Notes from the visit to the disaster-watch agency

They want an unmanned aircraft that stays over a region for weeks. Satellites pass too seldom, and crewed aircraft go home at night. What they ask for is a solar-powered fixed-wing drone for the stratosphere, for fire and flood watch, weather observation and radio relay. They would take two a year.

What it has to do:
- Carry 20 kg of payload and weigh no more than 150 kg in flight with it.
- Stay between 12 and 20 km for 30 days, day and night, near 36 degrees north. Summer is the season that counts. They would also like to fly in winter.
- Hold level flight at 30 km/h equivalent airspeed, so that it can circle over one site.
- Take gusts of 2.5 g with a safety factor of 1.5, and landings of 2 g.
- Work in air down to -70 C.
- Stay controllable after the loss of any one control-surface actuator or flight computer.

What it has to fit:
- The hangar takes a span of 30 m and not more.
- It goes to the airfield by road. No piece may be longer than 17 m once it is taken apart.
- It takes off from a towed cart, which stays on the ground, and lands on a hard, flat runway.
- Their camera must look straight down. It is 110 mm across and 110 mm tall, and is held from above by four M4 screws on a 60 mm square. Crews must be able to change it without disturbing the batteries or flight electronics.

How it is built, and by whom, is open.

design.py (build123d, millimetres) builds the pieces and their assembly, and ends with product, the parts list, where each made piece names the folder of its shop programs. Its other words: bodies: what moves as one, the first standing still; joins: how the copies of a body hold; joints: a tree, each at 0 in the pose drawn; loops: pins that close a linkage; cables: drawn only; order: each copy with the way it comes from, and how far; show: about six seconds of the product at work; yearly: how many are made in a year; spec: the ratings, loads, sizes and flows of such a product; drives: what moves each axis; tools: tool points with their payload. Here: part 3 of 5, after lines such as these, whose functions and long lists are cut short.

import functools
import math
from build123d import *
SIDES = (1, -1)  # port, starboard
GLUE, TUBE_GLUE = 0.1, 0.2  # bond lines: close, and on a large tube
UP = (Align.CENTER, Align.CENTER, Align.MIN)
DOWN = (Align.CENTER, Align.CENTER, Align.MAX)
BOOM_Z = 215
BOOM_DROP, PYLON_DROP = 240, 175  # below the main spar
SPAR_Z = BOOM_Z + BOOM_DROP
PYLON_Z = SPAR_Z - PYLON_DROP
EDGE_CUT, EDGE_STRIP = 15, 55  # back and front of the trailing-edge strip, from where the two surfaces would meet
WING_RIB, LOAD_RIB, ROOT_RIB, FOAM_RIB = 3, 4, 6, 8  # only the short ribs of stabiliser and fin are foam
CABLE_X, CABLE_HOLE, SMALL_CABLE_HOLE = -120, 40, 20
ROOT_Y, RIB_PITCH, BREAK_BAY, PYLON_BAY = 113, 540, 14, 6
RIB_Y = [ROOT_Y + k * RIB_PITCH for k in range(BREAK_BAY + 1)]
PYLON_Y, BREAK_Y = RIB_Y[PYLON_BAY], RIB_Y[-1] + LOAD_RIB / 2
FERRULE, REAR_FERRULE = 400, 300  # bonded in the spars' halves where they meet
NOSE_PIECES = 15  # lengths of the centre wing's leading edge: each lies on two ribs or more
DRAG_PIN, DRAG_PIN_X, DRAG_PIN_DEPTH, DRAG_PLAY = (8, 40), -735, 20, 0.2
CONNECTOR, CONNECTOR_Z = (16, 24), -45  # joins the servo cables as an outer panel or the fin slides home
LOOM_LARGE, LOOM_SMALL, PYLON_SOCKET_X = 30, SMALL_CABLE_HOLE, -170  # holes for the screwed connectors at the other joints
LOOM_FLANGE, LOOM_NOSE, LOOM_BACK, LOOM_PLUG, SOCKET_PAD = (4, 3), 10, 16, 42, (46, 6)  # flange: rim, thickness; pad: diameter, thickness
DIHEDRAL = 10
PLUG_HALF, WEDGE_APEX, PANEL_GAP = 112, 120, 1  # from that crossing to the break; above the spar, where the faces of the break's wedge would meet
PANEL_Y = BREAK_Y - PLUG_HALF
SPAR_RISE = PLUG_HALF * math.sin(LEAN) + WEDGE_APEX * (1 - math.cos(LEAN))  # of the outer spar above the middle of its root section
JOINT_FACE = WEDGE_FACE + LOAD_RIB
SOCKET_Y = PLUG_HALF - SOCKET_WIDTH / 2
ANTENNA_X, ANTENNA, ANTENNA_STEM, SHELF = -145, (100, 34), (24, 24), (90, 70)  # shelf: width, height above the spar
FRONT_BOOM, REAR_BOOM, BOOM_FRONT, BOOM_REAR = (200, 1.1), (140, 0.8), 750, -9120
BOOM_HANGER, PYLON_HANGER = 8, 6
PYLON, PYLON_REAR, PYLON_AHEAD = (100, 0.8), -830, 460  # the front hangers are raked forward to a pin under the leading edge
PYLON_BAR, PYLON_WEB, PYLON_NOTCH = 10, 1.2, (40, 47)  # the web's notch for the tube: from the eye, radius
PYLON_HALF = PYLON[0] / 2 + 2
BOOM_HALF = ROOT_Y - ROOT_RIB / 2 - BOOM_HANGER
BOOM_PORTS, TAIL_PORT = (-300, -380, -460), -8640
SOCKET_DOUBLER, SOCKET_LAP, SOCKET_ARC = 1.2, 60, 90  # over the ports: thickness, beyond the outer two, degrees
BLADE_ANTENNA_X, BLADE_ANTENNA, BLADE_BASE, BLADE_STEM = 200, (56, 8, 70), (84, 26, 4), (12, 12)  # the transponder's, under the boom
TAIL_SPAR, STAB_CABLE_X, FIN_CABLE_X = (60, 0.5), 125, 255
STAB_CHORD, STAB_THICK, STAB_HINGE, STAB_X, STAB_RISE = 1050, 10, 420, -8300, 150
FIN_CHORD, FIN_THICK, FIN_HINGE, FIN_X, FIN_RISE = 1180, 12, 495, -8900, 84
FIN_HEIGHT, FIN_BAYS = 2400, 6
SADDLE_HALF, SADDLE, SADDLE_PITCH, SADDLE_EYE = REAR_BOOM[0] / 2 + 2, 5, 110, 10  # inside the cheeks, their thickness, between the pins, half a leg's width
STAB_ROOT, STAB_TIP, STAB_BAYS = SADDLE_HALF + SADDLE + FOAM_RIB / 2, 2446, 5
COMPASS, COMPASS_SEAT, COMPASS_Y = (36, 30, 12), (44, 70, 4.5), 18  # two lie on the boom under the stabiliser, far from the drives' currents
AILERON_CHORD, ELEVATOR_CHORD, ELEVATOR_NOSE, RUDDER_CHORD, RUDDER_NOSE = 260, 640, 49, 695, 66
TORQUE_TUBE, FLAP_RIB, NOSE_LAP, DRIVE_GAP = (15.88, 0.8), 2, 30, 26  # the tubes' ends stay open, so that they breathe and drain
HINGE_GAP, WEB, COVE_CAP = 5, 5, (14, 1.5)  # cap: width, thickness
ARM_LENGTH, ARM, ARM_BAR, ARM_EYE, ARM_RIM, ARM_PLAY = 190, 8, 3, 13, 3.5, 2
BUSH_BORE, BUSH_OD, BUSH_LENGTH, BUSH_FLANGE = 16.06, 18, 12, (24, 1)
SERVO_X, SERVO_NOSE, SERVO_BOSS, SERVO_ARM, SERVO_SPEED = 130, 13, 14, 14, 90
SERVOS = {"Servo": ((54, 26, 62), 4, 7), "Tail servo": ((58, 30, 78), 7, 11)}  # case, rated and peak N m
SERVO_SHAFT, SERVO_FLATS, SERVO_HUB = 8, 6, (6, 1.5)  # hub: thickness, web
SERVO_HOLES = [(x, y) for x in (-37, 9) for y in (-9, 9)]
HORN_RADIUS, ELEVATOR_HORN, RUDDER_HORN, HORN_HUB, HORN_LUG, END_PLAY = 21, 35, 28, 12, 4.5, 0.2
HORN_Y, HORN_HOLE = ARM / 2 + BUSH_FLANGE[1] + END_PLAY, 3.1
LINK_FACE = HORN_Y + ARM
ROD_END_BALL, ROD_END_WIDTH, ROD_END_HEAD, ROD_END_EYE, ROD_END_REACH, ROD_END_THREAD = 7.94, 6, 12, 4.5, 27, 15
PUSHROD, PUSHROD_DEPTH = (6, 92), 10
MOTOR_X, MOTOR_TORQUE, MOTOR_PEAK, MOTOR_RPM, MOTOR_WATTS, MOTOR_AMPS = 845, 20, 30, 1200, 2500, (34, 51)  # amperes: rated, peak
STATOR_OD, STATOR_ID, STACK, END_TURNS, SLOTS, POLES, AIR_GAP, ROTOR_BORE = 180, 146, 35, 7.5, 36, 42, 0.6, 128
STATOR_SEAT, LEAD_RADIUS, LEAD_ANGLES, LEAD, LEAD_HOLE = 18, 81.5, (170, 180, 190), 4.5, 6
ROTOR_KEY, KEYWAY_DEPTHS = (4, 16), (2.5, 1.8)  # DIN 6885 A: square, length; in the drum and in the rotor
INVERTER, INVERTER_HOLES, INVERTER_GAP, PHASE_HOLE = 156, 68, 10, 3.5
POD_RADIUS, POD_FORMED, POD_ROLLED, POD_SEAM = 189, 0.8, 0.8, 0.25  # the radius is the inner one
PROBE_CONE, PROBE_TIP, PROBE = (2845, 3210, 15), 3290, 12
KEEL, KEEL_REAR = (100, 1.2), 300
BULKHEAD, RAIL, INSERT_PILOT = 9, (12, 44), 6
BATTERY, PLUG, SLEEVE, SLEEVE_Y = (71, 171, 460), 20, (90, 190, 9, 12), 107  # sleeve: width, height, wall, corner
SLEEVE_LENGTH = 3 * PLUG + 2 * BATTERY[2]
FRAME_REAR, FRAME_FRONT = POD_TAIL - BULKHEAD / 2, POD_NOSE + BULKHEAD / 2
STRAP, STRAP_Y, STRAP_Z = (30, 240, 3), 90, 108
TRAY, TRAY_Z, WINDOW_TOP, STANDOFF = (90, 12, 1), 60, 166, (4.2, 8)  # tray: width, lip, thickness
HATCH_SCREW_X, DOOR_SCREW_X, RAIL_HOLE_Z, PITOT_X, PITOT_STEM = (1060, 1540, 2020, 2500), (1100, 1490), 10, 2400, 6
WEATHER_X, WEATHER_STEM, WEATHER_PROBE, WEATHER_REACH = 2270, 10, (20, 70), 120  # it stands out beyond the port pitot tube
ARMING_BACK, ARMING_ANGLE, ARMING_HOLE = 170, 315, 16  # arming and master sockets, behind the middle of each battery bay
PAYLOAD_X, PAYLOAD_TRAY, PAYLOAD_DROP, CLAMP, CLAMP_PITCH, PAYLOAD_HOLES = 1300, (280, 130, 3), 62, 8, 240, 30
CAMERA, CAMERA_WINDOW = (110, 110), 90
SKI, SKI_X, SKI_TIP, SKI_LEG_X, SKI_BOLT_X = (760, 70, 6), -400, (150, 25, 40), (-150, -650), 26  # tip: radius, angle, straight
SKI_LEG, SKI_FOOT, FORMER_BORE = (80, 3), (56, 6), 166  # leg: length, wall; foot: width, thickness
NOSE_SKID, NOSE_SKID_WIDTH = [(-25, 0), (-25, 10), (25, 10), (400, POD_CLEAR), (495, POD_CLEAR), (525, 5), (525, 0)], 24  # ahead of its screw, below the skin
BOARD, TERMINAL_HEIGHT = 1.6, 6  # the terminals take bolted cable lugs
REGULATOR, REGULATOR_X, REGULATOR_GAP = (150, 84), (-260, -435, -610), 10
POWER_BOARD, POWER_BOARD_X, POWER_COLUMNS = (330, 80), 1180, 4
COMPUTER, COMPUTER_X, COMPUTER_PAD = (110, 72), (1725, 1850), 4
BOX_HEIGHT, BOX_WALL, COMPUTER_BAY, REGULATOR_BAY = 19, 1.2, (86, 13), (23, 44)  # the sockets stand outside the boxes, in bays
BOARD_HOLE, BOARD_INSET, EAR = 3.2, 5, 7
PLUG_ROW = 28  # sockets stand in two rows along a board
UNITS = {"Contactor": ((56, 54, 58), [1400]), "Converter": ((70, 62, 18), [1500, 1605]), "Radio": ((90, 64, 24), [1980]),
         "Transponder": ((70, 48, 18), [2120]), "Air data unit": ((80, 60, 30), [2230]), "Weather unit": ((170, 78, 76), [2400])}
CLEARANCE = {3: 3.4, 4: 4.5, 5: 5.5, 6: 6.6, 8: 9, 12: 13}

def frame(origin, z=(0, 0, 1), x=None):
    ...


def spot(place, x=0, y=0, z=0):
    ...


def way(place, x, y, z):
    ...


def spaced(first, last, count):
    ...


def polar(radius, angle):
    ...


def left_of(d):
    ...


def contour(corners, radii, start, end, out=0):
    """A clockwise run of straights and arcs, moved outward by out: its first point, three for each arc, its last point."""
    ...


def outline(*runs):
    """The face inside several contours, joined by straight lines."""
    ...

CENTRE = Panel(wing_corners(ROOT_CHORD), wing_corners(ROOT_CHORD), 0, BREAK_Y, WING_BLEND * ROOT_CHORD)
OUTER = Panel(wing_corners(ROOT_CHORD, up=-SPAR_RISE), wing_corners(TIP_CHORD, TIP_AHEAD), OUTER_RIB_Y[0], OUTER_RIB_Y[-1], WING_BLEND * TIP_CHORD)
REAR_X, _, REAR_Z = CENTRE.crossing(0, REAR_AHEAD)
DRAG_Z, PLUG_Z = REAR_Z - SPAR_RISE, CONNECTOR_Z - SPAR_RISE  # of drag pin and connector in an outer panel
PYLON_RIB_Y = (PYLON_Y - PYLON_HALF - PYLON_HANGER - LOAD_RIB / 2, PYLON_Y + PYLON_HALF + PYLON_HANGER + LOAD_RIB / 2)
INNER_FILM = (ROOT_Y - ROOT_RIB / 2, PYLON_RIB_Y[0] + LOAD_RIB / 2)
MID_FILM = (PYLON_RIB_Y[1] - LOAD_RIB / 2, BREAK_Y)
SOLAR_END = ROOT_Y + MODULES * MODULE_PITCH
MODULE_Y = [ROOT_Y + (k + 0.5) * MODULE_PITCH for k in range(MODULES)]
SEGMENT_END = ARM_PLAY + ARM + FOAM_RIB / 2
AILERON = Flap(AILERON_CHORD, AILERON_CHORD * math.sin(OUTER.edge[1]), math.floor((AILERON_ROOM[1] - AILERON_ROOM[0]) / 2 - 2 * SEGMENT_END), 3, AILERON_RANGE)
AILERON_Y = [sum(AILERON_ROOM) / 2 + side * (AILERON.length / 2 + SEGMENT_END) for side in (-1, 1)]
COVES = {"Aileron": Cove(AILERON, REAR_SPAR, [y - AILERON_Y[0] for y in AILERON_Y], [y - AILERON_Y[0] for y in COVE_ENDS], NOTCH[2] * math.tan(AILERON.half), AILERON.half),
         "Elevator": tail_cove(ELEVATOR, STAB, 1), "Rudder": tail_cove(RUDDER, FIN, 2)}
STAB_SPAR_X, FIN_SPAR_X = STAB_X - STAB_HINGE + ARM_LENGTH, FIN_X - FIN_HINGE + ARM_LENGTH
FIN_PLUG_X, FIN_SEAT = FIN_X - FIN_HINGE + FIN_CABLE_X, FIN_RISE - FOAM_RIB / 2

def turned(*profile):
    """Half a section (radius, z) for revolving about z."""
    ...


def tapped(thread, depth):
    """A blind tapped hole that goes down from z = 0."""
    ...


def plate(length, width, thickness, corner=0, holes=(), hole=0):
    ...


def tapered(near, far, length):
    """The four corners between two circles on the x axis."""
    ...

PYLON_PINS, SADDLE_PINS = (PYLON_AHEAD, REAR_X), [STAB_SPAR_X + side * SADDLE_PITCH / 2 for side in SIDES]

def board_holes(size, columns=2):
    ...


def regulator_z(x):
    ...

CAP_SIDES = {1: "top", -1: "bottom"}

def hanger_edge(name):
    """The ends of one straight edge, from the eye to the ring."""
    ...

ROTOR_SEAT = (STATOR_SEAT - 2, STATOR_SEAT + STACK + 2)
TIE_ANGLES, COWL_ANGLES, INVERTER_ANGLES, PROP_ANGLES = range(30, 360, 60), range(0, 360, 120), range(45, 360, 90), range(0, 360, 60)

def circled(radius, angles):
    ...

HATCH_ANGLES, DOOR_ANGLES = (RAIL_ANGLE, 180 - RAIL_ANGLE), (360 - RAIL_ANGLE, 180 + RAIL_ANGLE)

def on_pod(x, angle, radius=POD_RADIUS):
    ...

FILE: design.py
RAIL_SECTION = [(POD_RADIUS - RAIL[0], -RAIL[1] / 2), *((math.sqrt(POD_RADIUS ** 2 - z * z), z) for z in spaced(-RAIL[1] / 2, RAIL[1] / 2, 4)), (POD_RADIUS - RAIL[0], RAIL[1] / 2)]


def rail_holes(side):
    """(x, angle, diameter): pilot holes for the inserts of hatch and door, and seats for the probes."""
    above, below = HATCH_ANGLES[side < 0], DOOR_ANGLES[side < 0]
    probes = [(PITOT_X, below, PITOT_STEM + GLUE)] + [(WEATHER_X, below, WEATHER_STEM + GLUE)] * (side > 0)
    return [*((x, above, INSERT_PILOT) for x in HATCH_SCREW_X), *((x, below, INSERT_PILOT) for x in DOOR_SCREW_X), *probes]


def make_rail(side):
    with BuildPart() as part:
        with BuildSketch(Plane.YZ.offset(FRAME_REAR)):
            Polygon(*[(side * y, z) for y, z in RAIL_SECTION[::side]], align=None)
        extrude(amount=FRAME_FRONT - FRAME_REAR)
        for x, angle, diameter in rail_holes(side):
            with Locations(on_pod(x, angle)):
                Cylinder(diameter / 2, 3 * RAIL[0], mode=Mode.SUBTRACT)
    return part.part


BATTERY_Z = (PLUG + BATTERY[2]) / 2  # from the sleeve's middle
BATTERY_LEAD = 14


def make_battery_sleeve():
    """Insulates two modules; the fire liner is left out"""
    width, height, wall, corner = SLEEVE
    with BuildPart() as part:
        with BuildSketch():
            RectangleRounded(width, height, corner)
            RectangleRounded(width - 2 * wall, height - 2 * wall, corner - wall, mode=Mode.SUBTRACT)
        extrude(amount=SLEEVE_LENGTH / 2, both=True)
        with Locations(*[frame((0, 0, side * BATTERY_Z), (0, 1, 0)) for side in SIDES]):
            Cylinder(BATTERY_LEAD / 2, height, align=UP, mode=Mode.SUBTRACT)
    return part.part


def make_sleeve_plug():
    width, height, wall, corner = SLEEVE
    return plate(width - 2 * wall - 2 * GLUE, height - 2 * wall - 2 * GLUE, PLUG, corner - wall)


def make_battery_strap():
    return plate(*STRAP, 6, [(0, side * STRAP_Z) for side in SIDES], CLEARANCE[4])


def ears(size):
    return [(side * (size[0] / 2 + EAR), 0) for side in SIDES]


POWER_POSTS = [(POWER_BOARD_X + u, v) for u, v in board_holes(POWER_BOARD, POWER_COLUMNS)]
COMPUTER_POSTS = [(x + u, v) for x in COMPUTER_X for u, v in board_holes(COMPUTER)]
UNIT_POSTS = [(x + u, v) for size, places in UNITS.values() for x in places for u, v in ears(size)]
TRAY_POSTS = POWER_POSTS + COMPUTER_POSTS + UNIT_POSTS


def make_avionics_tray():
    width, lip, thickness = TRAY
    with BuildPart() as part:
        with BuildSketch(Plane.YZ.offset(FRAME_REAR)):
            RectangleRounded(width, 4 * lip, 2 * thickness, align=(Align.CENTER, Align.MIN))
            with Locations((0, thickness)):
                RectangleRounded(width - 2 * thickness, 4 * lip, thickness, align=(Align.CENTER, Align.MIN), mode=Mode.SUBTRACT)
            Rectangle(2 * width, 2 * lip, mode=Mode.INTERSECT)
        extrude(amount=FRAME_FRONT - FRAME_REAR)
        with Locations(*TRAY_POSTS):
            Hole(STANDOFF[0] / 2)
    return part.part


def board_box(size, bay, places):
    """Stands on a board, and keeps the warmth of its heater in; z = 0 is the top of the board."""
    with BuildPart() as part:
        with BuildSketch():
            RectangleRounded(*size, 3)
            with Locations(*places):
                Rectangle(*bay, mode=Mode.SUBTRACT)
        extrude(amount=BOX_HEIGHT)
        offset(amount=-BOX_WALL, openings=part.faces().sort_by(Axis.Z)[0])
        with Locations(*board_holes(size)):
            Cylinder(4, BOX_HEIGHT, align=UP)
            Hole(CLEARANCE[3] / 2)
    return part.part


def make_computer_box():
    return board_box(COMPUTER, COMPUTER_BAY, [(0, side * (COMPUTER[1] - COMPUTER_BAY[1]) / 2) for side in SIDES])


def make_regulator_box():
    return board_box(REGULATOR, REGULATOR_BAY, [(side * (REGULATOR[0] - REGULATOR_BAY[0]) / 2, 0) for side in SIDES])


def make_computer_pad():
    """Insulates a flight computer from the tray."""
    return plate(COMPUTER[0] - 4 * BOARD_INSET, COMPUTER[1], COMPUTER_PAD, 3)


CLAMP_EAR = (70, 24, 2, 62)  # reach, height, slit, screw


def clamp_outline():
    with BuildSketch() as sketch:
        Circle(KEEL[0] / 2 + 6)
        with Locations((0, -PAYLOAD_DROP)):
            Rectangle(2 * PAYLOAD_HOLES + 16, 30, align=(Align.CENTER, Align.MIN))
        Rectangle(*CLAMP_EAR[:2], align=(Align.MIN, Align.CENTER))
        fillet(sketch.vertices(), 3.5)
        Circle(KEEL[0] / 2 + GLUE / 2, mode=Mode.SUBTRACT)
    return sketch.sketch


def make_payload_clamp():
    """A slit ring that one screw draws tight on the keel; x to port, y up."""
    reach, height, slit, screw = CLAMP_EAR
    with BuildPart() as part:
        with BuildSketch():
            add(clamp_outline())
            Rectangle(2 * reach, slit, align=(Align.MIN, Align.CENTER), mode=Mode.SUBTRACT)
        extrude(amount=CLAMP / 2, both=True)
        with Locations(frame((screw, 0, 0), (0, 1, 0))):
            Cylinder(CLEARANCE[4] / 2, height, align=UP, mode=Mode.SUBTRACT)
            Cylinder(4 / 2, height, align=DOWN, mode=Mode.SUBTRACT)
        with Locations(*[frame((side * PAYLOAD_HOLES, -PAYLOAD_DROP, 0), (0, -1, 0)) for side in SIDES]):
            add(tapped(4, 12), mode=Mode.SUBTRACT)
    return part.part


CLAMP_SCREWS = [(u * CLAMP_PITCH / 2, v * PAYLOAD_HOLES) for u in SIDES for v in SIDES]
CAMERA_SCREWS = [(u * PAYLOAD_HOLES, v * PAYLOAD_HOLES) for u in SIDES for v in SIDES]


def make_payload_tray():
    return plate(*PAYLOAD_TRAY, 10, CLAMP_SCREWS + CAMERA_SCREWS, CLEARANCE[4])


SKI_HOLES = [x - SKI_X + side * SKI_BOLT_X for x in SKI_LEG_X for side in SIDES]


def ski_run(height):
    """Along the ski, so far above its underside."""
    (length, _, thickness), (radius, angle, straight) = SKI, SKI_TIP
    corner = length / 2 + (radius + thickness) * math.tan(math.radians(angle / 2))
    rise = Vector(*polar(corner - length / 2 + straight, angle))
    corners = [Vector(corner, 0) + rise, Vector(corner, 0), Vector(-corner, 0), Vector(-corner - rise.X, rise.Y)]
    return contour(corners, [0, radius + thickness, radius + thickness, 0], 0, 3, -height)


def make_ski():
    """The main skid, underside on z = 0"""
    with BuildPart() as part:
        extrude(Plane.XZ * outline(ski_run(0), ski_run(SKI[2])[::-1]), amount=SKI[1] / 2, both=True)
        with Locations(*[frame((x, 0, 0), (0, 0, -1)) for x in SKI_HOLES]):
            CounterSinkHole(CLEARANCE[5] / 2, 11.2 / 2, counter_sink_angle=90)
    return part.part


def make_ski_leg(slide=None):
    """Two flanks and a web between them, under a ring that is bonded round the boom. The rear one has slots, in which the ski's screws slide forward and back."""
    (length, wall), boom, foot, knee = SKI_LEG, FRONT_BOOM[0] / 2 + TUBE_GLUE, SKI[2] - BOOM_Z, 70
    with BuildPart() as part:
        with BuildSketch(Plane.YZ):
            Polygon((-SKI_FOOT[0] / 2, foot), (SKI_FOOT[0] / 2, foot), (knee, -knee), (-knee, -knee), align=None)
            Circle(boom + wall)
            Circle(boom, mode=Mode.SUBTRACT)
        extrude(amount=length / 2, both=True)
        for side in SIDES:
            with BuildSketch(Plane.YZ.offset(side * wall / 2)):
                Polygon(*[(u * (half - wall), z) for u, half, z in ((-1, SKI_FOOT[0] / 2, foot + SKI_FOOT[1]), (1, SKI_FOOT[0] / 2, foot + SKI_FOOT[1]),
                                                                    (1, knee, -knee), (-1, knee, -knee))], align=None)
                Circle(boom + wall, mode=Mode.SUBTRACT)
            extrude(amount=side * length, mode=Mode.SUBTRACT)
        if slide:
            with BuildSketch(Plane.XY.offset(foot)):
                with Locations(*[(side * SKI_BOLT_X + (slide[0] - slide[1]) / 2, 0) for side in SIDES]):
                    SlotOverall(CLEARANCE[5] + sum(slide), CLEARANCE[5])
            extrude(amount=10, both=True, mode=Mode.SUBTRACT)
        else:
            with Locations(*[(side * SKI_BOLT_X, 0, foot) for side in SIDES]):
                Cylinder(CLEARANCE[5] / 2, 20, mode=Mode.SUBTRACT)
    return part.part


def nose_skid_blank():
    """x forward, y down."""
    with BuildPart() as part:
        with BuildSketch():
            Polygon(*NOSE_SKID[::-1], align=None)
        extrude(amount=NOSE_SKID_WIDTH / 2, both=True)
    return part.part


def make_nose_skid():
    """Deepest under the front bulkhead: the aircraft rests on it and on the ski, with the pod 25 clear of the ground"""
    with BuildPart() as part:
        add(nose_skid_blank())
        with Locations(frame((0, NOSE_SKID[1][1], 0), (0, 1, 0))):
            CounterSinkHole(CLEARANCE[3] / 2, 6 / 2, counter_sink_angle=90)
    return part.part


# ---------------------------------------------------------------- boards

# Where the cables plug in
INVERTER_SUPPLY, INVERTER_SIGNAL, INVERTER_PHASES, INVERTER_HALL = (50, 0), (48, -32), [(-40, y) for y in (-40, -6, 28)], polar(71, 112.5)
REGULATOR_IN, REGULATOR_OUT, REGULATOR_DATA = (-62, 0), (62, 0), (64, -15)
POWER_PLUGS = {"solar": [[(x + side * 5, side * 31) for x in (-107, -87, -67)] for side in SIDES], "converter": [(side * 5 - 31, side * 31) for side in SIDES],
               "battery": [[(x + side * 8.5, side * PLUG_ROW) for x in (-2, 32)] for side in SIDES], "inverter": [(149, side * 18) for side in SIDES],
               "monitor": [[(x, side * PLUG_ROW) for x in (-146, -128)] for side in SIDES], "computer": [(-128, side * 10) for side in SIDES],
               "contactor": [(x, 0) for x in (64, 82)], "coil": (113, 31), "arming": (113, -31), "wing": (-146, 10), "master": (-146, -10)}
COMPUTER_PLUGS = dict(zip(("supply", "aileron 1", "aileron -1", "elevator", "rudder", "inverter", "energy", "air data", "radio", "payload"),
                          [(x, side * PLUG_ROW) for side in SIDES for x in spaced(-34, 34, 5)]))


def make_inverter_board():
    with BuildPart() as part:
        Cylinder(INVERTER / 2, BOARD, align=UP)
        with circled(INVERTER_HOLES, INVERTER_ANGLES):
            Hole(BOARD_HOLE / 2)
        with Locations(*INVERTER_PHASES):
            Hole(PHASE_HOLE / 2)
    return part.part


def make_regulator_board():
    return plate(*REGULATOR, BOARD, 3, board_holes(REGULATOR), BOARD_HOLE)


def make_power_board():
    return plate(*POWER_BOARD, BOARD, 3, board_holes(POWER_BOARD, POWER_COLUMNS), BOARD_HOLE)


def make_computer_board():
    return plate(*COMPUTER, BOARD, 3, board_holes(COMPUTER), BOARD_HOLE)


# ---------------------------------------------------------------- bought parts

def make_screw(thread, length, head="cap"):
    size, height, key = {"cap": {3: (5.5, 3, 2.5), 4: (7, 4, 3), 5: (8.5, 5, 4), 6: (10, 6, 5), 8: (13, 8, 6)},
                         "button": {3: (5.7, 1.65, 2), 4: (7.6, 2.2, 2.5)}, "sunk": {3: (6, 0, 2), 5: (11.2, 0, 3)}}[head][thread]
    top = {"cap": [(size / 2, 0), (size / 2, 0.9 * height), (0.45 * size, height)], "sunk": [(size / 2, 0)]}.get(head, [(size / 2, 0), (size / 2, 0.3 * height), (0.28 * size, height)])
    neck = (thread - size) / 2 if head == "sunk" else 0
    with BuildPart() as part:
        revolve(turned((0, -length), (0.4 * thread, -length), (thread / 2, 0.12 * thread - length), (thread / 2, neck), *top, (0, height)), Axis.Z)
        with BuildSketch(Plane.XY.offset(height)):
            RegularPolygon(key / 2, 6, major_radius=False)
        extrude(amount=-0.35 * thread, mode=Mode.SUBTRACT)
    return part.part


def make_nut(thread, thin=False):
    """Nylon-insert nuts, or thin ones."""
    flats, height, ring_top = {3: (5.5, 1.5, 0), 12: (18, 6, 0)}[thread] if thin else {3: (5.5, 2.4, 4), 5: (8, 4.7, 6.2), 6: (10, 5.2, 7)}[thread]
    with BuildPart() as part:
        with BuildSketch():
            RegularPolygon(flats / 2, 6, major_radius=False)
        extrude(amount=height)
        if ring_top:
            Cylinder(0.46 * flats, ring_top, align=UP)
        Hole(thread / 2)
    return part.part


def make_sleeve(outside, inside, length):
    """Spacers, washers, clinch standoffs, springs and bearing rings."""
    with BuildPart() as part:
        Cylinder(outside / 2, length, align=UP)
        Hole(inside / 2)
    return part.part


def make_hexagon_standoff():
    with BuildPart() as part:
        with BuildSketch():
            RegularPolygon(5.5 / 2, 6, major_radius=False, rotation=30)
            Circle(3 / 2, mode=Mode.SUBTRACT)
        extrude(amount=REGULATOR_GAP)
    return part.part


def make_wood_insert():
    """M4 x 10; its wood thread is plain, at the major diameter."""
    with BuildPart() as part:
        Cylinder(8 / 2, 10, align=DOWN)
        chamfer(part.edges().filter_by(GeomType.CIRCLE).sort_by(Axis.Z)[0], 1)
        Hole(4 / 2)
        with BuildSketch():
            RegularPolygon(4.2 / 2, 6, major_radius=False)
        extrude(amount=-3, mode=Mode.SUBTRACT)
    return part.part


def make_grommet(size):
    """The groove lies under z = 0, and under that a tapered lip that is pushed through the hole."""
    hole, inside, flange, thickness, groove = size
    with BuildPart() as part:
        Cylinder(flange / 2, thickness, align=UP)
        fillet(part.edges().filter_by(GeomType.CIRCLE), 0.4 * thickness)
        revolve(turned((0, 0), (hole / 2, 0), (hole / 2, -groove), (hole / 2 + 0.8, -groove), (hole / 2 - 1, -groove - 3), (0, -groove - 3)), Axis.Z)
        Hole(inside / 2)
    return part.part


def make_connector(plug):
    """Its face lies on z = 0, flush with the rib, and its flange behind the rib."""
    diameter, length = CONNECTOR
    with BuildPart() as part:
        Cylinder(diameter / 2, length, align=DOWN)
        with Locations((0, 0, -LOAD_RIB)):
            Cylinder(diameter / 2 + 3, 2, align=DOWN)
        if plug:
            Cylinder(5, 13, align=UP)
            chamfer(part.edges().filter_by(GeomType.CIRCLE).sort_by(Axis.Z)[-1], 1.5)
        else:
            Cylinder(5.1, 14, align=DOWN, mode=Mode.SUBTRACT)
    return part.part


def make_loom_socket(hole):
    """Its flange stands on z = 0."""
    rim, thickness = LOOM_FLANGE
    with BuildPart() as part:
        Cylinder(hole / 2 - GLUE, LOOM_BACK, align=DOWN)
        Cylinder(hole / 2 + rim, thickness, align=UP)
        Cylinder(hole / 2 - 1, thickness + LOOM_NOSE, align=UP)
        chamfer(part.faces().sort_by(Axis.Z)[-1].edges(), 0.8)
    return part.part


def make_loom_plug(hole):
    """A coupling ring and a back shell, measured from the panel."""
    nose, ring, mouth, floor = hole / 2 - 1, hole / 2 + 2, LOOM_FLANGE[1] + 2, LOOM_FLANGE[1] + LOOM_NOSE
    with BuildPart() as part:
        revolve(turned((0, floor), (nose, floor), (nose, mouth), (ring, mouth), (ring, floor + 8), (nose, floor + 10), (nose - 2, LOOM_PLUG), (0, LOOM_PLUG)), Axis.Z)
    return part.part


def make_bearing_ring(bearing, outer):
    inside, race, outside, width = bearing
    return make_sleeve(outside, race + 0.1, width) if outer else make_sleeve(race, inside, width)


def make_pin(diameter, length):
    with BuildPart() as part:
        Cylinder(diameter / 2, length, align=UP)
        chamfer(part.edges().filter_by(GeomType.CIRCLE), min(diameter, length) / 12)
    return part.part


def make_key(width, length):
    with BuildPart() as part:
        with BuildSketch():
            SlotOverall(length, width)
        extrude(amount=width)
        chamfer(part.faces().filter_by(Plane.XY).edges(), 0.2)
    return part.part


def make_bush():
    flange, thickness = BUSH_FLANGE
    inside, end = BUSH_BORE / 2, thickness - BUSH_LENGTH
    with BuildPart() as part:
        revolve(turned((inside, end), (BUSH_OD / 2 - 0.4, end), (BUSH_OD / 2, end + 0.8), (BUSH_OD / 2, 0), (flange / 2, 0), (flange / 2, thickness), (inside, thickness)), Axis.Z)
    return part.part


def servo_plug(name):
    """The mouth of its socket, which faces forward."""
    return -30, SERVOS[name][0][1] / 2 + 5, -42


def make_servo_case(name):
    """The mounting face lies on z = 0, the output on the z axis."""
    (length, width, depth), plug = SERVOS[name][0], servo_plug(name)
    with BuildPart() as part:
        with BuildSketch():
            with Locations((SERVO_NOSE - length / 2, 0)):
                RectangleRounded(length, width, 3)
        extrude(amount=-depth)
        Cylinder(SERVO_BOSS / 2, ARM + 2, align=UP)
        with Locations((plug[0], width / 2, plug[2])):
            Box(10, 10, 16, align=(Align.MAX, Align.MIN, Align.CENTER))
        with Locations((0, 0, ARM + 2)):
            Cylinder(SERVO_SHAFT / 2 + 0.02, 20, align=DOWN, mode=Mode.SUBTRACT)
        with Locations(*SERVO_HOLES):
            Cylinder(3 / 2, 8, align=DOWN, mode=Mode.SUBTRACT)
    return part.part


SERVO_FACE = LINK_FACE + ARM / 2  # of its arm


def make_servo_output():
    """The shaft ends in two flats and a tapped hole."""
    shoulder, end = SERVO_FACE - SERVO_HUB[0], SERVO_FACE - SERVO_HUB[1]
    with BuildPart() as part:
        with Locations((0, 0, shoulder)):
            Cylinder(SERVO_SHAFT / 2, shoulder - ARM + 18, align=DOWN)
        with BuildSketch(Plane.XY.offset(shoulder)):
            Circle(SERVO_SHAFT / 2)
            Rectangle(2 * SERVO_SHAFT, SERVO_FLATS, mode=Mode.INTERSECT)
        extrude(amount=end - shoulder)
        with Locations((0, 0, end)):
            Cylinder(3 / 2, 8, align=DOWN, mode=Mode.SUBTRACT)
    return part.part


def make_servo_arm():
    with BuildPart() as part:
        with BuildSketch(Plane.XY.offset(SERVO_FACE)):
            Circle(7)
            Polygon(*tapered(7, 4, SERVO_ARM), align=None)
            Circle(CLEARANCE[3] / 2, mode=Mode.SUBTRACT)
            with Locations((SERVO_ARM, 0)):
                Circle(4)
                Circle(3 / 2, mode=Mode.SUBTRACT)
        extrude(amount=-SERVO_HUB[0])
        with BuildSketch(Plane.XY.offset(SERVO_FACE - SERVO_HUB[1])):
            Circle(SERVO_SHAFT / 2 + 0.01)
            Rectangle(2 * SERVO_SHAFT, SERVO_FLATS + 0.02, mode=Mode.INTERSECT)
        extrude(amount=-SERVO_HUB[0], mode=Mode.SUBTRACT)
    return part.part


def make_rod_end_body():
    neck, stud = -(ROD_END_BALL + ROD_END_HEAD) / 4, ROD_END_THREAD - ROD_END_REACH
    with BuildPart() as part:
        Cylinder(ROD_END_HEAD / 2, ROD_END_EYE, rotation=(90, 0, 0))
        fillet(part.edges().filter_by(GeomType.CIRCLE), 0.15 * ROD_END_EYE)
        revolve(turned((0, neck), (1.74, neck), (1.68, -ROD_END_HEAD / 2 - 0.5), (1.5, stud), (1.5, 0.5 - ROD_END_REACH), (1.15, -ROD_END_REACH), (0, -ROD_END_REACH)), Axis.Z)
        with Locations(*[Location((0, side * ROD_END_EYE / 2, 0), (90, 0, 0)) for side in SIDES]):
            Cylinder(0.35 * ROD_END_BALL + 0.15 * ROD_END_HEAD, 0.1 * ROD_END_EYE, mode=Mode.SUBTRACT)
        Sphere(ROD_END_BALL / 2 + 0.03, mode=Mode.SUBTRACT)
    return part.part


def make_rod_end_ball():
    with BuildPart() as part:
        Sphere(ROD_END_BALL / 2)
        Box(ROD_END_BALL, ROD_END_WIDTH, ROD_END_BALL, mode=Mode.INTERSECT)
        Cylinder(3 / 2, ROD_END_WIDTH, rotation=(90, 0, 0), mode=Mode.SUBTRACT)
    return part.part


def make_stator_stack():
    with BuildPart() as part:
        with BuildSketch(Plane.XY.offset(STATOR_SEAT)):
            Circle(STATOR_OD / 2)
            Circle(STATOR_ID / 2, mode=Mode.SUBTRACT)
            with PolarLocations(STATOR_ID / 2, SLOTS):
                Rectangle(2.4, 1.2, mode=Mode.SUBTRACT)
        extrude(amount=STACK)
    return part.part


def make_stator_windings():
    outer, inner = STATOR_OD / 2 - 3, STATOR_ID / 2 + 1.3
    with BuildPart() as part:
        for z, out in ((STATOR_SEAT, -END_TURNS), (STATOR_SEAT + STACK, END_TURNS)):
            revolve(turned((inner, z), (outer, z), (outer, z + 0.7 * out), (outer - 2, z + out), (inner + 2, z + out), (inner, z + 0.7 * out)), Axis.Z)
            with Locations((0, 0, z + out)):
                with PolarLocations(LEAD_RADIUS, SLOTS):
                    Box(outer - inner + 2, 1.5, 1.5 * END_TURNS, mode=Mode.SUBTRACT)  # between the coils
    return part.part


def make_stator_leads():
    """Three phase leads, and the board of the Hall sensors."""
    with BuildPart() as part:
        with BuildSketch(Plane.XY.offset(STATOR_SEAT - END_TURNS)):
            Circle(LEAD_RADIUS + LEAD_HOLE / 2)
            Circle(STATOR_ID / 2 - 3, mode=Mode.SUBTRACT)
        extrude(amount=-1.2)
        with Locations((0, 0, STATOR_SEAT - END_TURNS)):
            with circled(LEAD_RADIUS, LEAD_ANGLES):
                Cylinder(LEAD / 2, 15, align=DOWN)
            with PolarLocations(STATOR_ID / 2 + 0.75, 3, -240 / POLES, 720 / POLES):
                Box(0.7, 2.8, END_TURNS - 0.2, align=UP)
    return part.part


def make_rotor():
    """It comes with its keyway, which lies under the middle of a magnet, where the iron carries the least flux."""
    outer = STATOR_ID / 2 - AIR_GAP
    with BuildPart() as part:
        with BuildSketch(Plane.XY.offset(ROTOR_SEAT[0])):
            Circle(outer)
            Circle(ROTOR_BORE / 2, mode=Mode.SUBTRACT)
            with PolarLocations(outer, POLES):
                Rectangle(9, 0.5, mode=Mode.SUBTRACT)  # between the magnets
        extrude(amount=ROTOR_SEAT[1] - ROTOR_SEAT[0])
        chamfer(part.edges().filter_by(GeomType.CIRCLE).group_by(SortBy.RADIUS)[0], 0.5)
        with Locations((0, ROTOR_BORE / 2, ROTOR_SEAT[0])):
            Box(ROTOR_KEY[0] + GLUE / 2, 2 * KEYWAY_DEPTHS[1], ROTOR_SEAT[1] - ROTOR_SEAT[0], align=UP, mode=Mode.SUBTRACT)
    return part.part


def make_battery():
    width, height, length = BATTERY
    with BuildPart() as part:
        with BuildSketch():
            RectangleRounded(width, height, 5)
        extrude(amount=length / 2, both=True)
        with Locations(frame((0, height / 2, 0), (0, 1, 0))):  # its socket
            Cylinder(BATTERY_LEAD / 2, 10, align=DOWN, mode=Mode.SUBTRACT)
    return part.part


def make_unit(name):
    """A cased unit with two ears, and a socket panel on top."""
    size = UNITS[name][0]
    with BuildPart() as part:
        with BuildSketch():
            RectangleRounded(*size[:2], 4)
        extrude(amount=size[2] - 3)
        with BuildSketch():
            SlotOverall(size[0] + 4 * EAR, 2 * EAR)
            with Locations(*ears(size)):
                Circle(CLEARANCE[3] / 2, mode=Mode.SUBTRACT)
        extrude(amount=2)
        Box(0.7 * size[0], 0.6 * size[1], size[2], align=UP)
    return part.part


def make_camera():
    diameter, height = CAMERA
    with BuildPart() as part:
        Cylinder(diameter / 2, height, align=DOWN)
        fillet(part.edges().filter_by(GeomType.CIRCLE).sort_by(Axis.Z)[0], 12)
        for y, lens in ((-18, 40), (23, 28)):
            with Locations((0, y, -height)):
                Cylinder(lens / 2, 4, align=UP, mode=Mode.SUBTRACT)
        with Locations(*CAMERA_SCREWS):
            Cylinder(4 / 2, 10, align=DOWN, mode=Mode.SUBTRACT)
    return part.part


def make_antenna():
    (diameter, height), (stem, rise) = ANTENNA, ANTENNA_STEM
    with BuildPart() as part:
        with Locations((0, 0, rise)):
            Cylinder(diameter / 2, height, align=UP)
        fillet(part.edges().filter_by(GeomType.CIRCLE).sort_by(Axis.Z)[-1], 0.7 * height)
        Cylinder(stem / 2, rise, align=UP)
        Cylinder(12 / 2, 16, align=DOWN)
    return part.part


def make_blade_antenna():
    """Its base is hollowed for the boom, whose skin lies at z = 0."""
    (chord, thickness, height), boom = BLADE_ANTENNA, FRONT_BOOM[0] / 2
    with BuildPart() as part:
        with BuildSketch(Plane.XY.offset(BLADE_BASE[2])):
            SlotOverall(*BLADE_BASE[:2])
        extrude(amount=-2 * BLADE_BASE[2])
        with Locations((0, 0, -boom)):
            Cylinder(boom + GLUE, 2 * BLADE_BASE[0], rotation=(0, 90, 0), mode=Mode.SUBTRACT)
        with BuildSketch(Plane.XY.offset(BLADE_BASE[2])):
            Ellipse(chord / 2, thickness / 2)
        extrude(amount=height - BLADE_BASE[2])
        with Locations((0, 0, BLADE_BASE[2])):
            Cylinder(BLADE_STEM[0] / 2, BLADE_BASE[2] + BLADE_STEM[1], align=DOWN)
    return part.part


def make_five_hole_probe():
    length = PROBE_TIP - PROBE_CONE[1] + 40
    with BuildPart() as part:
        Cylinder(PROBE / 2, length, align=DOWN)
        chamfer(part.edges().filter_by(GeomType.CIRCLE).sort_by(Axis.Z)[-1], 4.5)
        with Locations((0, 0), *[polar(3.5, angle) for angle in range(0, 360, 90)]):
            Cylinder(0.5, 12, align=DOWN, mode=Mode.SUBTRACT)
    return part.part


def make_pitot():
    """Its stem goes down from z = 0; the tube points along x."""
    with BuildPart() as part:
        Cylinder(PITOT_STEM / 2, RAIL[0] + 2, align=DOWN)
        with BuildSketch():
            Ellipse(14, 4.5)
        extrude(amount=70)
        with Locations(frame((-16, 0, 70), (1, 0, 0))):
            Cylinder(5, 150, align=UP)
            with Locations((0, 0, 150)):
                Cylinder(1.5, 30, align=DOWN, mode=Mode.SUBTRACT)
    return part.part


def make_weather_probe():
    """Its stem goes down from z = 0. The sensors lie in the shield, through which the air flows along x; two bores in the strut take a sample in and out."""
    diameter, length = WEATHER_PROBE
    with BuildPart() as part:
        Cylinder(WEATHER_STEM / 2, RAIL[0] + 2, align=DOWN)
        with BuildSketch():
            Ellipse(16, 6)
        extrude(amount=WEATHER_REACH)
        with Locations(frame((0, 0, WEATHER_REACH), (1, 0, 0))):
            Cylinder(diameter / 2, length)
            Cylinder(diameter / 2 - 2, length, mode=Mode.SUBTRACT)
    return part.part


def make_compass():
    return plate(*COMPASS, 3)


def make_arming_socket():
    with BuildPart() as part:
        Cylinder(ARMING_HOLE / 2 + 3, 2, align=UP)
        Cylinder(ARMING_HOLE / 2, 22, align=DOWN)
        with Locations((0, 0, 2)):
            Cylinder(5.05, 14, align=DOWN, mode=Mode.SUBTRACT)
    return part.part


def make_arming_plug():
    with BuildPart() as part:
        Cylinder(7, 8, align=UP)
        Cylinder(5, 14, align=DOWN)
    return part.part


# ---------------------------------------------------------------- putting it together

AHEAD, BEHIND, PORT_SIDE, STARBOARD, ABOVE, BELOW = (1, 0, 0), (-1, 0, 0), (0, 1, 0), (0, -1, 0), (0, 0, 1), (0, 0, -1)
HAND = {1: "Port", -1: "Starboard"}
HERE, OVER, PARKED = Location(), Rot(180, 0, 0), Rot(0, 0, 90)
ONTO_NOSE = (math.cos(math.radians(8)), 0, -math.sin(math.radians(8)))
PLACES, BODIES, JOINS, JOINTS, LOOPS, DRIVES, GROUPS = {}, {"airframe": []}, [], [], [], [], []


def listed(vector, digits=3):
    return [round(v, digits) for v in vector]


class Group:
    """A sub-assembly in its own frame: what goes where, from which side, and what holds it there."""

    def __init__(self, name, place):
        self.name, self.place, self.steps = name, place, []

    def step(self, copies, come, travel):
        if come is None and self.steps:  # goes in together with the one before
            self.steps[-1]["put"] += copies
        else:
            self.steps.append({"put": list(copies)} | ({"from": listed(way(self.place, *come), 6), "travel": round(travel)} if self.steps else {}))

    def put(self, name, places, come=None, travel=0, body=None, **joins):
        known = PLACES.setdefault(name, [])
        places = [places] if isinstance(places, Location) else places
        copies = [f"{name}-{len(known) + k + 1}" for k in range(len(places))]
        known += [self.place * place for place in places]
        if body:
            BODIES.setdefault(body, []).extend(copies)
        for how, others in joins.items():
            join(copies, others, how)
        self.step(copies, come, travel)
        return copies

    def fit(self, name, place, travel, out=1, **joins):
        """One copy at a place in the aircraft's frame; it comes along its own z."""
        place = self.place.inverse() * place
        return self.put(name, place, way(place, 0, 0, out), travel, **joins)

    def add(self, group, come=None, travel=0):
        GROUPS.append({"group": group.name, "steps": group.steps})
        self.step([f"@{group.name}"], come, travel)


def join(copies, others, how="glue"):
    JOINS.extend([a, b, how] for a in copies for b in others)


def hinge(name, on, place, axis, **more):
    JOINTS.append({"name": name, "type": "hinge", "on": on, "moves": name, "at": listed(place.position), "axis": listed(way(place, *axis), 6), **more})


def station(y):
    """For a rib."""
    return Pos(0, y, 0) * Rot(90, 0, 0)


def spanwise(side, y, x=0, z=0):
    return frame((x, side * y, z), (0, side, 0), (side, 0, 0))


def forward(x, y=0, z=0, up=False):
    """Its z points forward; its x to port, or up."""
    return frame((x, y, z), AHEAD, ABOVE if up else PORT_SIDE)


def across(x, y, z=0, side=1, toward=AHEAD):
    return frame((x, y, z), (0, side, 0), toward)


def pattern(place, points, z=0, turn=HERE):
    return [place * Pos(u, v, z) * turn for u, v in points]


def in_wall(size, grommet):
    """How far from a tube's axis a grommet sits, with the curved wall in the middle of its groove."""
    return (size[0] - size[1] - grommet[0] ** 2 / (4 * size[0]) + grommet[-1]) / 2


def edge_frame(panel, side):
    plane = panel.edge[0]
    return frame(*[Vector(v.X, side * v.Y, v.Z) for v in (plane.origin, plane.z_dir, plane.x_dir)])


WING, HULL = Pos(0, 0, SPAR_Z), Pos(0, 0, BOOM_Z)
PANEL = {side: WING * Pos(0, side * PANEL_Y, 0) * Rot(side * DIHEDRAL, 0, 0) for side in SIDES}
STAB_FRAME, FIN_FRAME = HULL * Pos(STAB_X - STAB_HINGE, 0, STAB_RISE), HULL * Pos(FIN_X - FIN_HINGE, 0, FIN_RISE) * Rot(90, 0, 0)
MOTOR = {side: forward(MOTOR_X, side * PYLON_Y, PYLON_Z, up=True) for side in SIDES}
INVERTER_FRAME = Pos(0, 0, -INVERTER_GAP) * OVER
DECK = HULL * Pos(0, 0, TRAY_Z + STANDOFF[1])
FLIP = {1: HERE, -1: OVER}  # a starboard segment is a port one turned over
AILERONS = {side: [PANEL[side] * edge_frame(OUTER, side) * Pos(AILERON_CHORD, side * y, 0) * FLIP[side] for y in AILERON_Y] for side in SIDES}
ELEVATORS = {side: STAB_FRAME * Pos(0, side * (STAB_ROOT + STAB_TIP) / 2, 0) * FLIP[side] for side in SIDES}
RUDDERS = [FIN_FRAME * Pos(0, share * FIN_HEIGHT, 0) for share in (0.25, 0.75)]
REGULATORS = {side: [WING * across(x, side * (ROOT_Y - ROOT_RIB / 2 - REGULATOR_GAP), regulator_z(x), -side, (side, 0, 0)) for x in REGULATOR_X] for side in SIDES}
SERVO_FRAME = across(SERVO_X, -ARM / 2)
ROOT_SOCKETS = [HULL * Pos(x, 0, FRONT_BOOM[0] / 2 + GLUE + SOCKET_DOUBLER + SOCKET_PAD[1]) for x in BOOM_PORTS]  # port power, signals, starboard power
PYLON_SOCKETS = {side: WING * spanwise(side, PYLON_RIB_Y[0] + LOAD_RIB / 2, PYLON_SOCKET_X, CONNECTOR_Z) for side in SIDES}

STAB_SOCKETS = {side: STAB_FRAME * across(STAB_CABLE_X, side * (STAB_ROOT - FOAM_RIB / 2), 0, -side) for side in SIDES}
RUDDER_SOCKET, RUDDER_PLUG = HULL * Pos(FIN_PLUG_X, 0, SADDLE_HALF + LOAD_RIB + 2), FIN_FRAME * across(FIN_CABLE_X, -FOAM_RIB / 2, 0, -1)
COMPASS_DECK = HULL * Pos(STAB_SPAR_X, 0, REAR_BOOM[0] / 2 + COMPASS_SEAT[2])
BLADE_FOOT = HULL * Pos(BLADE_ANTENNA_X, 0, -FRONT_BOOM[0] / 2) * OVER


def control_segment(name, kind, flap, place, sense=1):
    """A surface on its torque tube, with three hinge arms, servo and pushrod. Returns it and its arms."""
    size, crank, link = "Aileron" if flap is AILERON else "Tail", f"{name} servo", f"{name} pushrod"
    reach, ball_y = flap.length / 2 + 2 * SEGMENT_END, LINK_FACE + ROD_END_WIDTH / 2
    lean = math.asin((flap.horn - SERVO_ARM) / SERVO_X)  # horn and servo arm both stand square to the pushrod
    along, square = Vector(math.cos(lean), 0, -math.sin(lean)), Vector(math.sin(lean), 0, math.cos(lean))
    ends = Vector(0, ball_y, 0) + square * flap.horn, Vector(SERVO_X, ball_y, 0) + square * SERVO_ARM
    shaft, (case, rated, peak) = SERVO_FRAME * Rot(0, 0, math.degrees(lean) - 90), SERVOS[flap.servo]

    bracket = Group(f"{name} bracket", place)
    arms = bracket.put(f"{size} servo bracket", across(0, 0))
    bracket.put("Hinge bush", across(0, ARM / 2), PORT_SIDE, 20, press=arms)
    servo = bracket.put(flap.servo, SERVO_FRAME, STARBOARD, 30) + bracket.put(f"{flap.servo} shaft", shaft, body=crank)
    bracket.put("Button screw M3x14", pattern(SERVO_FRAME, SERVO_HOLES, ARM), PORT_SIDE, 30)
    bracket.put("Servo arm", shaft, PORT_SIDE, 20, crank)
    bracket.put("Button screw M3x8", shaft * Pos(0, 0, SERVO_FACE), PORT_SIDE, 20, crank)

    rod = Group(link, place)
    middle = frame((ends[0] + ends[1]) / 2, along, square)
    rod.put("Pushrod", middle, body=link)
    for end, out in zip(ends, (-along, along)):
        rod.put("Thin nut M3", frame(middle.position + out * (PUSHROD[1] / 2), out, square), out, 10, link)
        rod.put("Rod end", frame(end, out, square), out, 20, link)
        rod.put("Rod end ball", frame(end, out, square), body=name if end is ends[0] else crank)

    segment = Group(name, place)
    torque_tube = segment.put(f"{kind} torque tube", across(0, 1 - flap.length / 2 - SEGMENT_END, toward=along), body=name)
    segment.add(bracket, PORT_SIDE, reach + case[2])
    segment.put("Tube collar", across(0, ARM / 2 + BUSH_FLANGE[1] - BUSH_LENGTH - END_PLAY, side=-1), STARBOARD, reach, name, glue=torque_tube)
    horn = segment.put("Horn" if flap is AILERON else f"{kind} horn", across(0, HORN_Y + ARM / 2, toward=square), PORT_SIDE, reach, name, glue=torque_tube)
    segment.put("Horn pin", frame(Vector(0, HORN_Y + ARM / 2, 0) - along * HORN_HUB, along, PORT_SIDE), -along, 30, name, press=horn)
    segment.add(rod, PORT_SIDE, reach)
    segment.put("Screw M3x12", across(ends[1].X, LINK_FACE + ROD_END_WIDTH, ends[1].Z), PORT_SIDE, 20, crank)
    # The horn's screw comes from the bracket's side, where key and screw have room between the finished ribs; a spanner holds its nut from above
    segment.put("Screw M3x20", across(ends[0].X, HORN_Y, ends[0].Z, -1), STARBOARD, 22, name)
    segment.put("Lock nut M3", across(ends[0].X, LINK_FACE + ROD_END_WIDTH, ends[0].Z), PORT_SIDE, 10, name)
    ribs, noses = [], []
    for side in SIDES:
        ys, half = [y for y in flap.ribs if y * side > 0], Group(f"{name} {'outer' if side > 0 else 'inner'} ribs", place)
        first, last = half.put(f"{kind} end rib" if flap is not AILERON else "Aileron rib", [station(ys[0]), station(ys[-1])], body=name, glue=torque_tube)
        own = [first, *half.put(f"{kind} rib", [station(y) for y in ys[1:-1]], body=name, glue=torque_tube), last]
        for out, pairs in ((side, list(zip(ys, own))[:-1]), (-side, [(ys[-1], last)])):  # every hub looks into a bay
            hubs = half.put("Rib hub", [across(0, y + out * FLAP_RIB / 2, side=out) for y, _ in pairs], (0, out, 0), 10, name, glue=torque_tube)
            for hub, (_, copy) in zip(hubs, pairs):
                join([hub], [copy])
        segment.add(half, (0, side, 0), reach)
        noses += segment.put(f"{kind} nose", Pos(0, side * (DRIVE_GAP + flap.bay / 2), 0), (0, side, 0), reach, name, glue=own)
        ribs += own
    edge = segment.put(f"{kind} trailing edge", Pos(-flap.chord, 0, 0), BEHIND, 60, name, glue=ribs)
    film = Location(Vector(flap.side(flap.back_to(EDGE_CUT) / 2).X, 0, flap.side(flap.back_to(EDGE_CUT) / 2).Y), (0, -math.degrees(flap.half), 0))
    for side in SIDES:
        segment.put(f"{kind} film", FLIP[side] * film, (0, 0, side), 100, name, glue=ribs + noses + edge)
        end = Group(f"{name} {'outer' if side > 0 else 'inner'} arm", place)
        arms += end.put(f"{size} hinge arm", across(0, side * flap.arm_y))
        end.put("Hinge bush", across(0, side * (flap.arm_y - ARM / 2), side=-side), (0, -side, 0), 20, press=arms[-1:])
        segment.add(end, (0, side, 0), 30)

    hinge(name, "airframe", place, (0, -sense, 0), range=[-flap.travel, flap.travel])
    hinge(crank, "airframe", place * Pos(SERVO_X, LINK_FACE - ARM, 0), PORT_SIDE)
    hinge(link, crank, place * Pos(ends[1]), PORT_SIDE)
    LOOPS.append({"between": [link, name], "at": listed(spot(place, *ends[0])), "axis": listed(way(place, *PORT_SIDE), 6)})
    ratio = flap.horn / SERVO_ARM
    DRIVES.append({"joint": name, "by": servo, "rated": rated * ratio, "peak": peak * ratio, "speed": SERVO_SPEED / ratio})
    return segment, arms


def cove_web(group, kind, segment, ribs):
    """Bonded to every rib that it meets. segment: the place of the first one."""
    cove, place = COVES[kind], group.place.inverse() * segment
    return group.put(f"{kind} cove web", place * forward(cove.back, cove.middle), way(place, *BEHIND), 800, glue=ribs)


def cove_caps(group, kind, segment, web):
    cove, place, (width, thickness) = COVES[kind], group.place.inverse() * segment, COVE_CAP
    front = WEB - thickness * math.tan(cove.slope)
    seat = Pos(cove.back, 0, cove.half) * Rot(0, -math.degrees(cove.slope), 0) * Pos(front - width / 2, 0, -thickness)
    return [group.put(f"{kind} cove cap", place * Pos(0, cove.middle, 0) * FLIP[side] * seat, way(place, 0, 0, side), 100, glue=web)[0] for side in SIDES]


def stud(group, name, size, place, grip):
    group.put(name, place, way(place, *ABOVE), size[1] + 20)
    for side in SIDES:
        group.put(f"Lock nut M{size[0]}", place * FLIP[side] * Pos(0, 0, grip), way(place, 0, 0, side), 40)


def capped(group, name, up, stations, ribs):
    caps = group.put(name, [station(y) for y in stations], (0, 0, up), 100)
    for cap, copy in zip(caps, ribs):
        join([cap], [copy])
    return caps


def root_rib(side):
    group = Group(f"{HAND[side].lower()} root rib", HERE)
    inward, corners = (0, -side, 0), board_holes(REGULATOR)
    copy = group.put("Root rib", WING * station(side * ROOT_Y))
    feet = [p for board in REGULATORS[side] for p in pattern(board, corners, -REGULATOR_GAP)]
    group.put("Hexagon standoff", feet, inward, 20)
    group.put("Screw M3x10", [p * Pos(0, 0, -ROOT_RIB) * OVER for p in feet], (0, side, 0), 20)
    group.put("Regulator board", REGULATORS[side], inward, 10)
    group.put("Regulator box", [board * Pos(0, 0, BOARD) for board in REGULATORS[side]], inward, 30)
    group.put("Screw M3x25", [p * Pos(0, 0, REGULATOR_GAP + BOARD + BOX_HEIGHT) for p in feet], inward, 30)
    return group, copy


def centre_wing():
    wing, ribs, edges, lands = Group("centre wing", WING), [], [], {up: [] for up in SIDES}

    def thread_ribs(name, ys):
        """Form ribs get their caps at once."""
        stations = [side * y for y in ys]
        own = wing.put(name, [station(y) for y in stations], out, BREAK_Y, glue=spars)
        ribs.extend(zip(stations, own))
        for up, word in CAP_SIDES.items():
            lands[up] += zip(stations, capped(wing, f"Centre {word} cap", up, stations, own) if name == "Centre rib" else own)

    def eye(x, y, drop, spar_x):
        return across(x, side * y, -drop, toward=(spar_x - x, 0, drop))

    def thread_hangers(kind, y, drop, pins):
        return [wing.put(f"{kind} {end} hanger", eye(x, y, drop, spar_x), out, BREAK_Y, glue=[spar])[0] for end, x, spar_x, spar in zip(("front", "rear"), pins, (0, REAR_X), spars)]

    def within(a, b, among=ribs):
        return [copy for y, copy in among if min(a, b) <= y <= max(a, b)]

    def under_film(a, b, up):
        """The caps and load ribs, and the lengths of leading and trailing edge, that a film is glued to."""
        return within(a, b, lands[up]) + [copy for start, end, copy in edges if min(end, max(a, b)) - max(start, min(a, b)) > LOAD_RIB]

    ferrules = wing.put("Spar ferrule", spanwise(1, -FERRULE / 2)) + wing.put("Rear ferrule", spanwise(1, -REAR_FERRULE / 2, REAR_X, REAR_Z))
    for side in SIDES:
        out, panel = (0, side, 0), WING.inverse() * PANEL[side]
        spars = wing.put("Centre spar", spanwise(side, 0), out, FERRULE, glue=ferrules[:1]) + wing.put("Centre rear spar", spanwise(side, 0, REAR_X, REAR_Z), glue=ferrules[1:])
        hangers = thread_hangers("Boom", BOOM_HALF + BOOM_HANGER / 2, BOOM_DROP, (0, REAR_X))
        group, root = root_rib(side)
        wing.add(group, out, BREAK_Y)
        join(root, spars + hangers)
        for among in (ribs, *lands.values()):
            among.append((side * ROOT_Y, root[0]))
        thread_ribs("Centre rib", RIB_Y[1:PYLON_BAY])
        for end in (-1, 1):
            wing.put("Spar socket", spanwise(side, PANEL_Y + end * SOCKET_Y) * FLIP[end], out, 2 * PLUG_HALF + 20, glue=spars[:1])
        thread_ribs("Load rib", PYLON_RIB_Y[:1])
        wing.fit("Power socket", PYLON_SOCKETS[side], 30, glue=[ribs[-1][1]])
        hangers = [thread_hangers("Pylon", PYLON_Y + k * (PYLON_HALF + PYLON_HANGER / 2), PYLON_DROP, PYLON_PINS) for k in (-1, 1)]
        start, end = hanger_edge("Pylon front hanger")
        upper = frame(start, left_of(end - start), end - start) * Pos(PYLON_NOTCH[0], 0, 0)
        wing.fit("Pylon web", WING * eye(PYLON_AHEAD, PYLON_Y, PYLON_DROP, 0) * upper, 50, glue=[front for front, _ in hangers])
        thread_ribs("Load rib", PYLON_RIB_Y[1:])
        for pair, (_, copy) in zip(hangers, ribs[-2:]):
            join(pair, [copy])
        thread_ribs("Centre rib", RIB_Y[PYLON_BAY + 1:-1])
        thread_ribs("Load rib", RIB_Y[-1:])
        wedge = wing.put("Break wedge", Pos(0, side * BREAK_Y, WEDGE_APEX) * Rot(90 + side * DIHEDRAL / 2, 0, 0), out, 30, glue=[ribs[-1][1]])
        joint = Group(f"{HAND[side].lower()} joint rib", PANEL[side])
        face = joint.put("Joint rib", Pos(0, 0, -SPAR_RISE) * station(side * (JOINT_FACE - LOAD_RIB / 2)), glue=wedge)
        boss = joint.put("Drag boss", spanwise(-side, -JOINT_FACE, DRAG_PIN_X, DRAG_Z), (0, -side, 0), 20, glue=face)
        joint.put("Drag pin", spanwise(side, JOINT_FACE - DRAG_PIN_DEPTH, DRAG_PIN_X, DRAG_Z), out, 30, glue=boss)
        joint.put("Panel socket", spanwise(side, JOINT_FACE, CABLE_X, PLUG_Z), (0, -side, 0), 30, glue=face)
        wing.add(joint, way(panel, *out), 40)
    wing.put("Antenna shelf", Pos(ANTENNA_X, 0, SHELF[1]), ABOVE, 50, glue=within(-ROOT_Y, ROOT_Y))
    joints = spaced(-BREAK_Y, BREAK_Y, 5)
    for a, b in zip(joints, joints[1:]):
        place = CENTRE.edge[0].location * Pos(0, (a + b) / 2, 0)
        edges.append((a, b, *wing.put("Centre trailing edge", place, way(place, *BEHIND), 60, glue=within(a, b))))
    joints = spaced(-BREAK_Y, BREAK_Y, NOSE_PIECES + 1)
    for a, b in zip(joints, joints[1:]):
        edges.append((a, b, *wing.put("Centre leading edge", Pos(0, (a + b) / 2, 0), ONTO_NOSE, 320, glue=within(a, b))))
    wing.put("Root top film", HERE, ABOVE, 250, glue=under_film(-ROOT_Y, ROOT_Y, 1))
    for side in SIDES:
        film = wing.put("Inner top film", Pos(0, side * MODULE_Y[1], 0), ABOVE, 250, glue=under_film(side * ROOT_Y, side * SOLAR_END, 1))
        wing.put(f"{HAND[side]} mid top film", HERE, ABOVE, 250, glue=under_film(side * SOLAR_END, side * BREAK_Y, 1))
        for name, span in (("Inner bottom film", INNER_FILM), ("Mid bottom film", MID_FILM)):
            wing.put(name, Pos(0, side * sum(span) / 2, 0), BELOW, 250, glue=under_film(*[side * y for y in span], -1))
        for y in MODULE_Y:
            backing = wing.put("Solar backing", Pos(0, side * y, 0), ABOVE, 250, glue=film)
            wing.put("Solar module", Pos(0, side * y, 0), ABOVE, 250, glue=backing)
    wing.put("Antenna", Pos(ANTENNA_X, 0, SHELF[1] + LOAD_RIB), ABOVE, 60)
    wing.put("Thin nut M12", Pos(ANTENNA_X, 0, SHELF[1]) * OVER, BELOW, 200)
    return wing
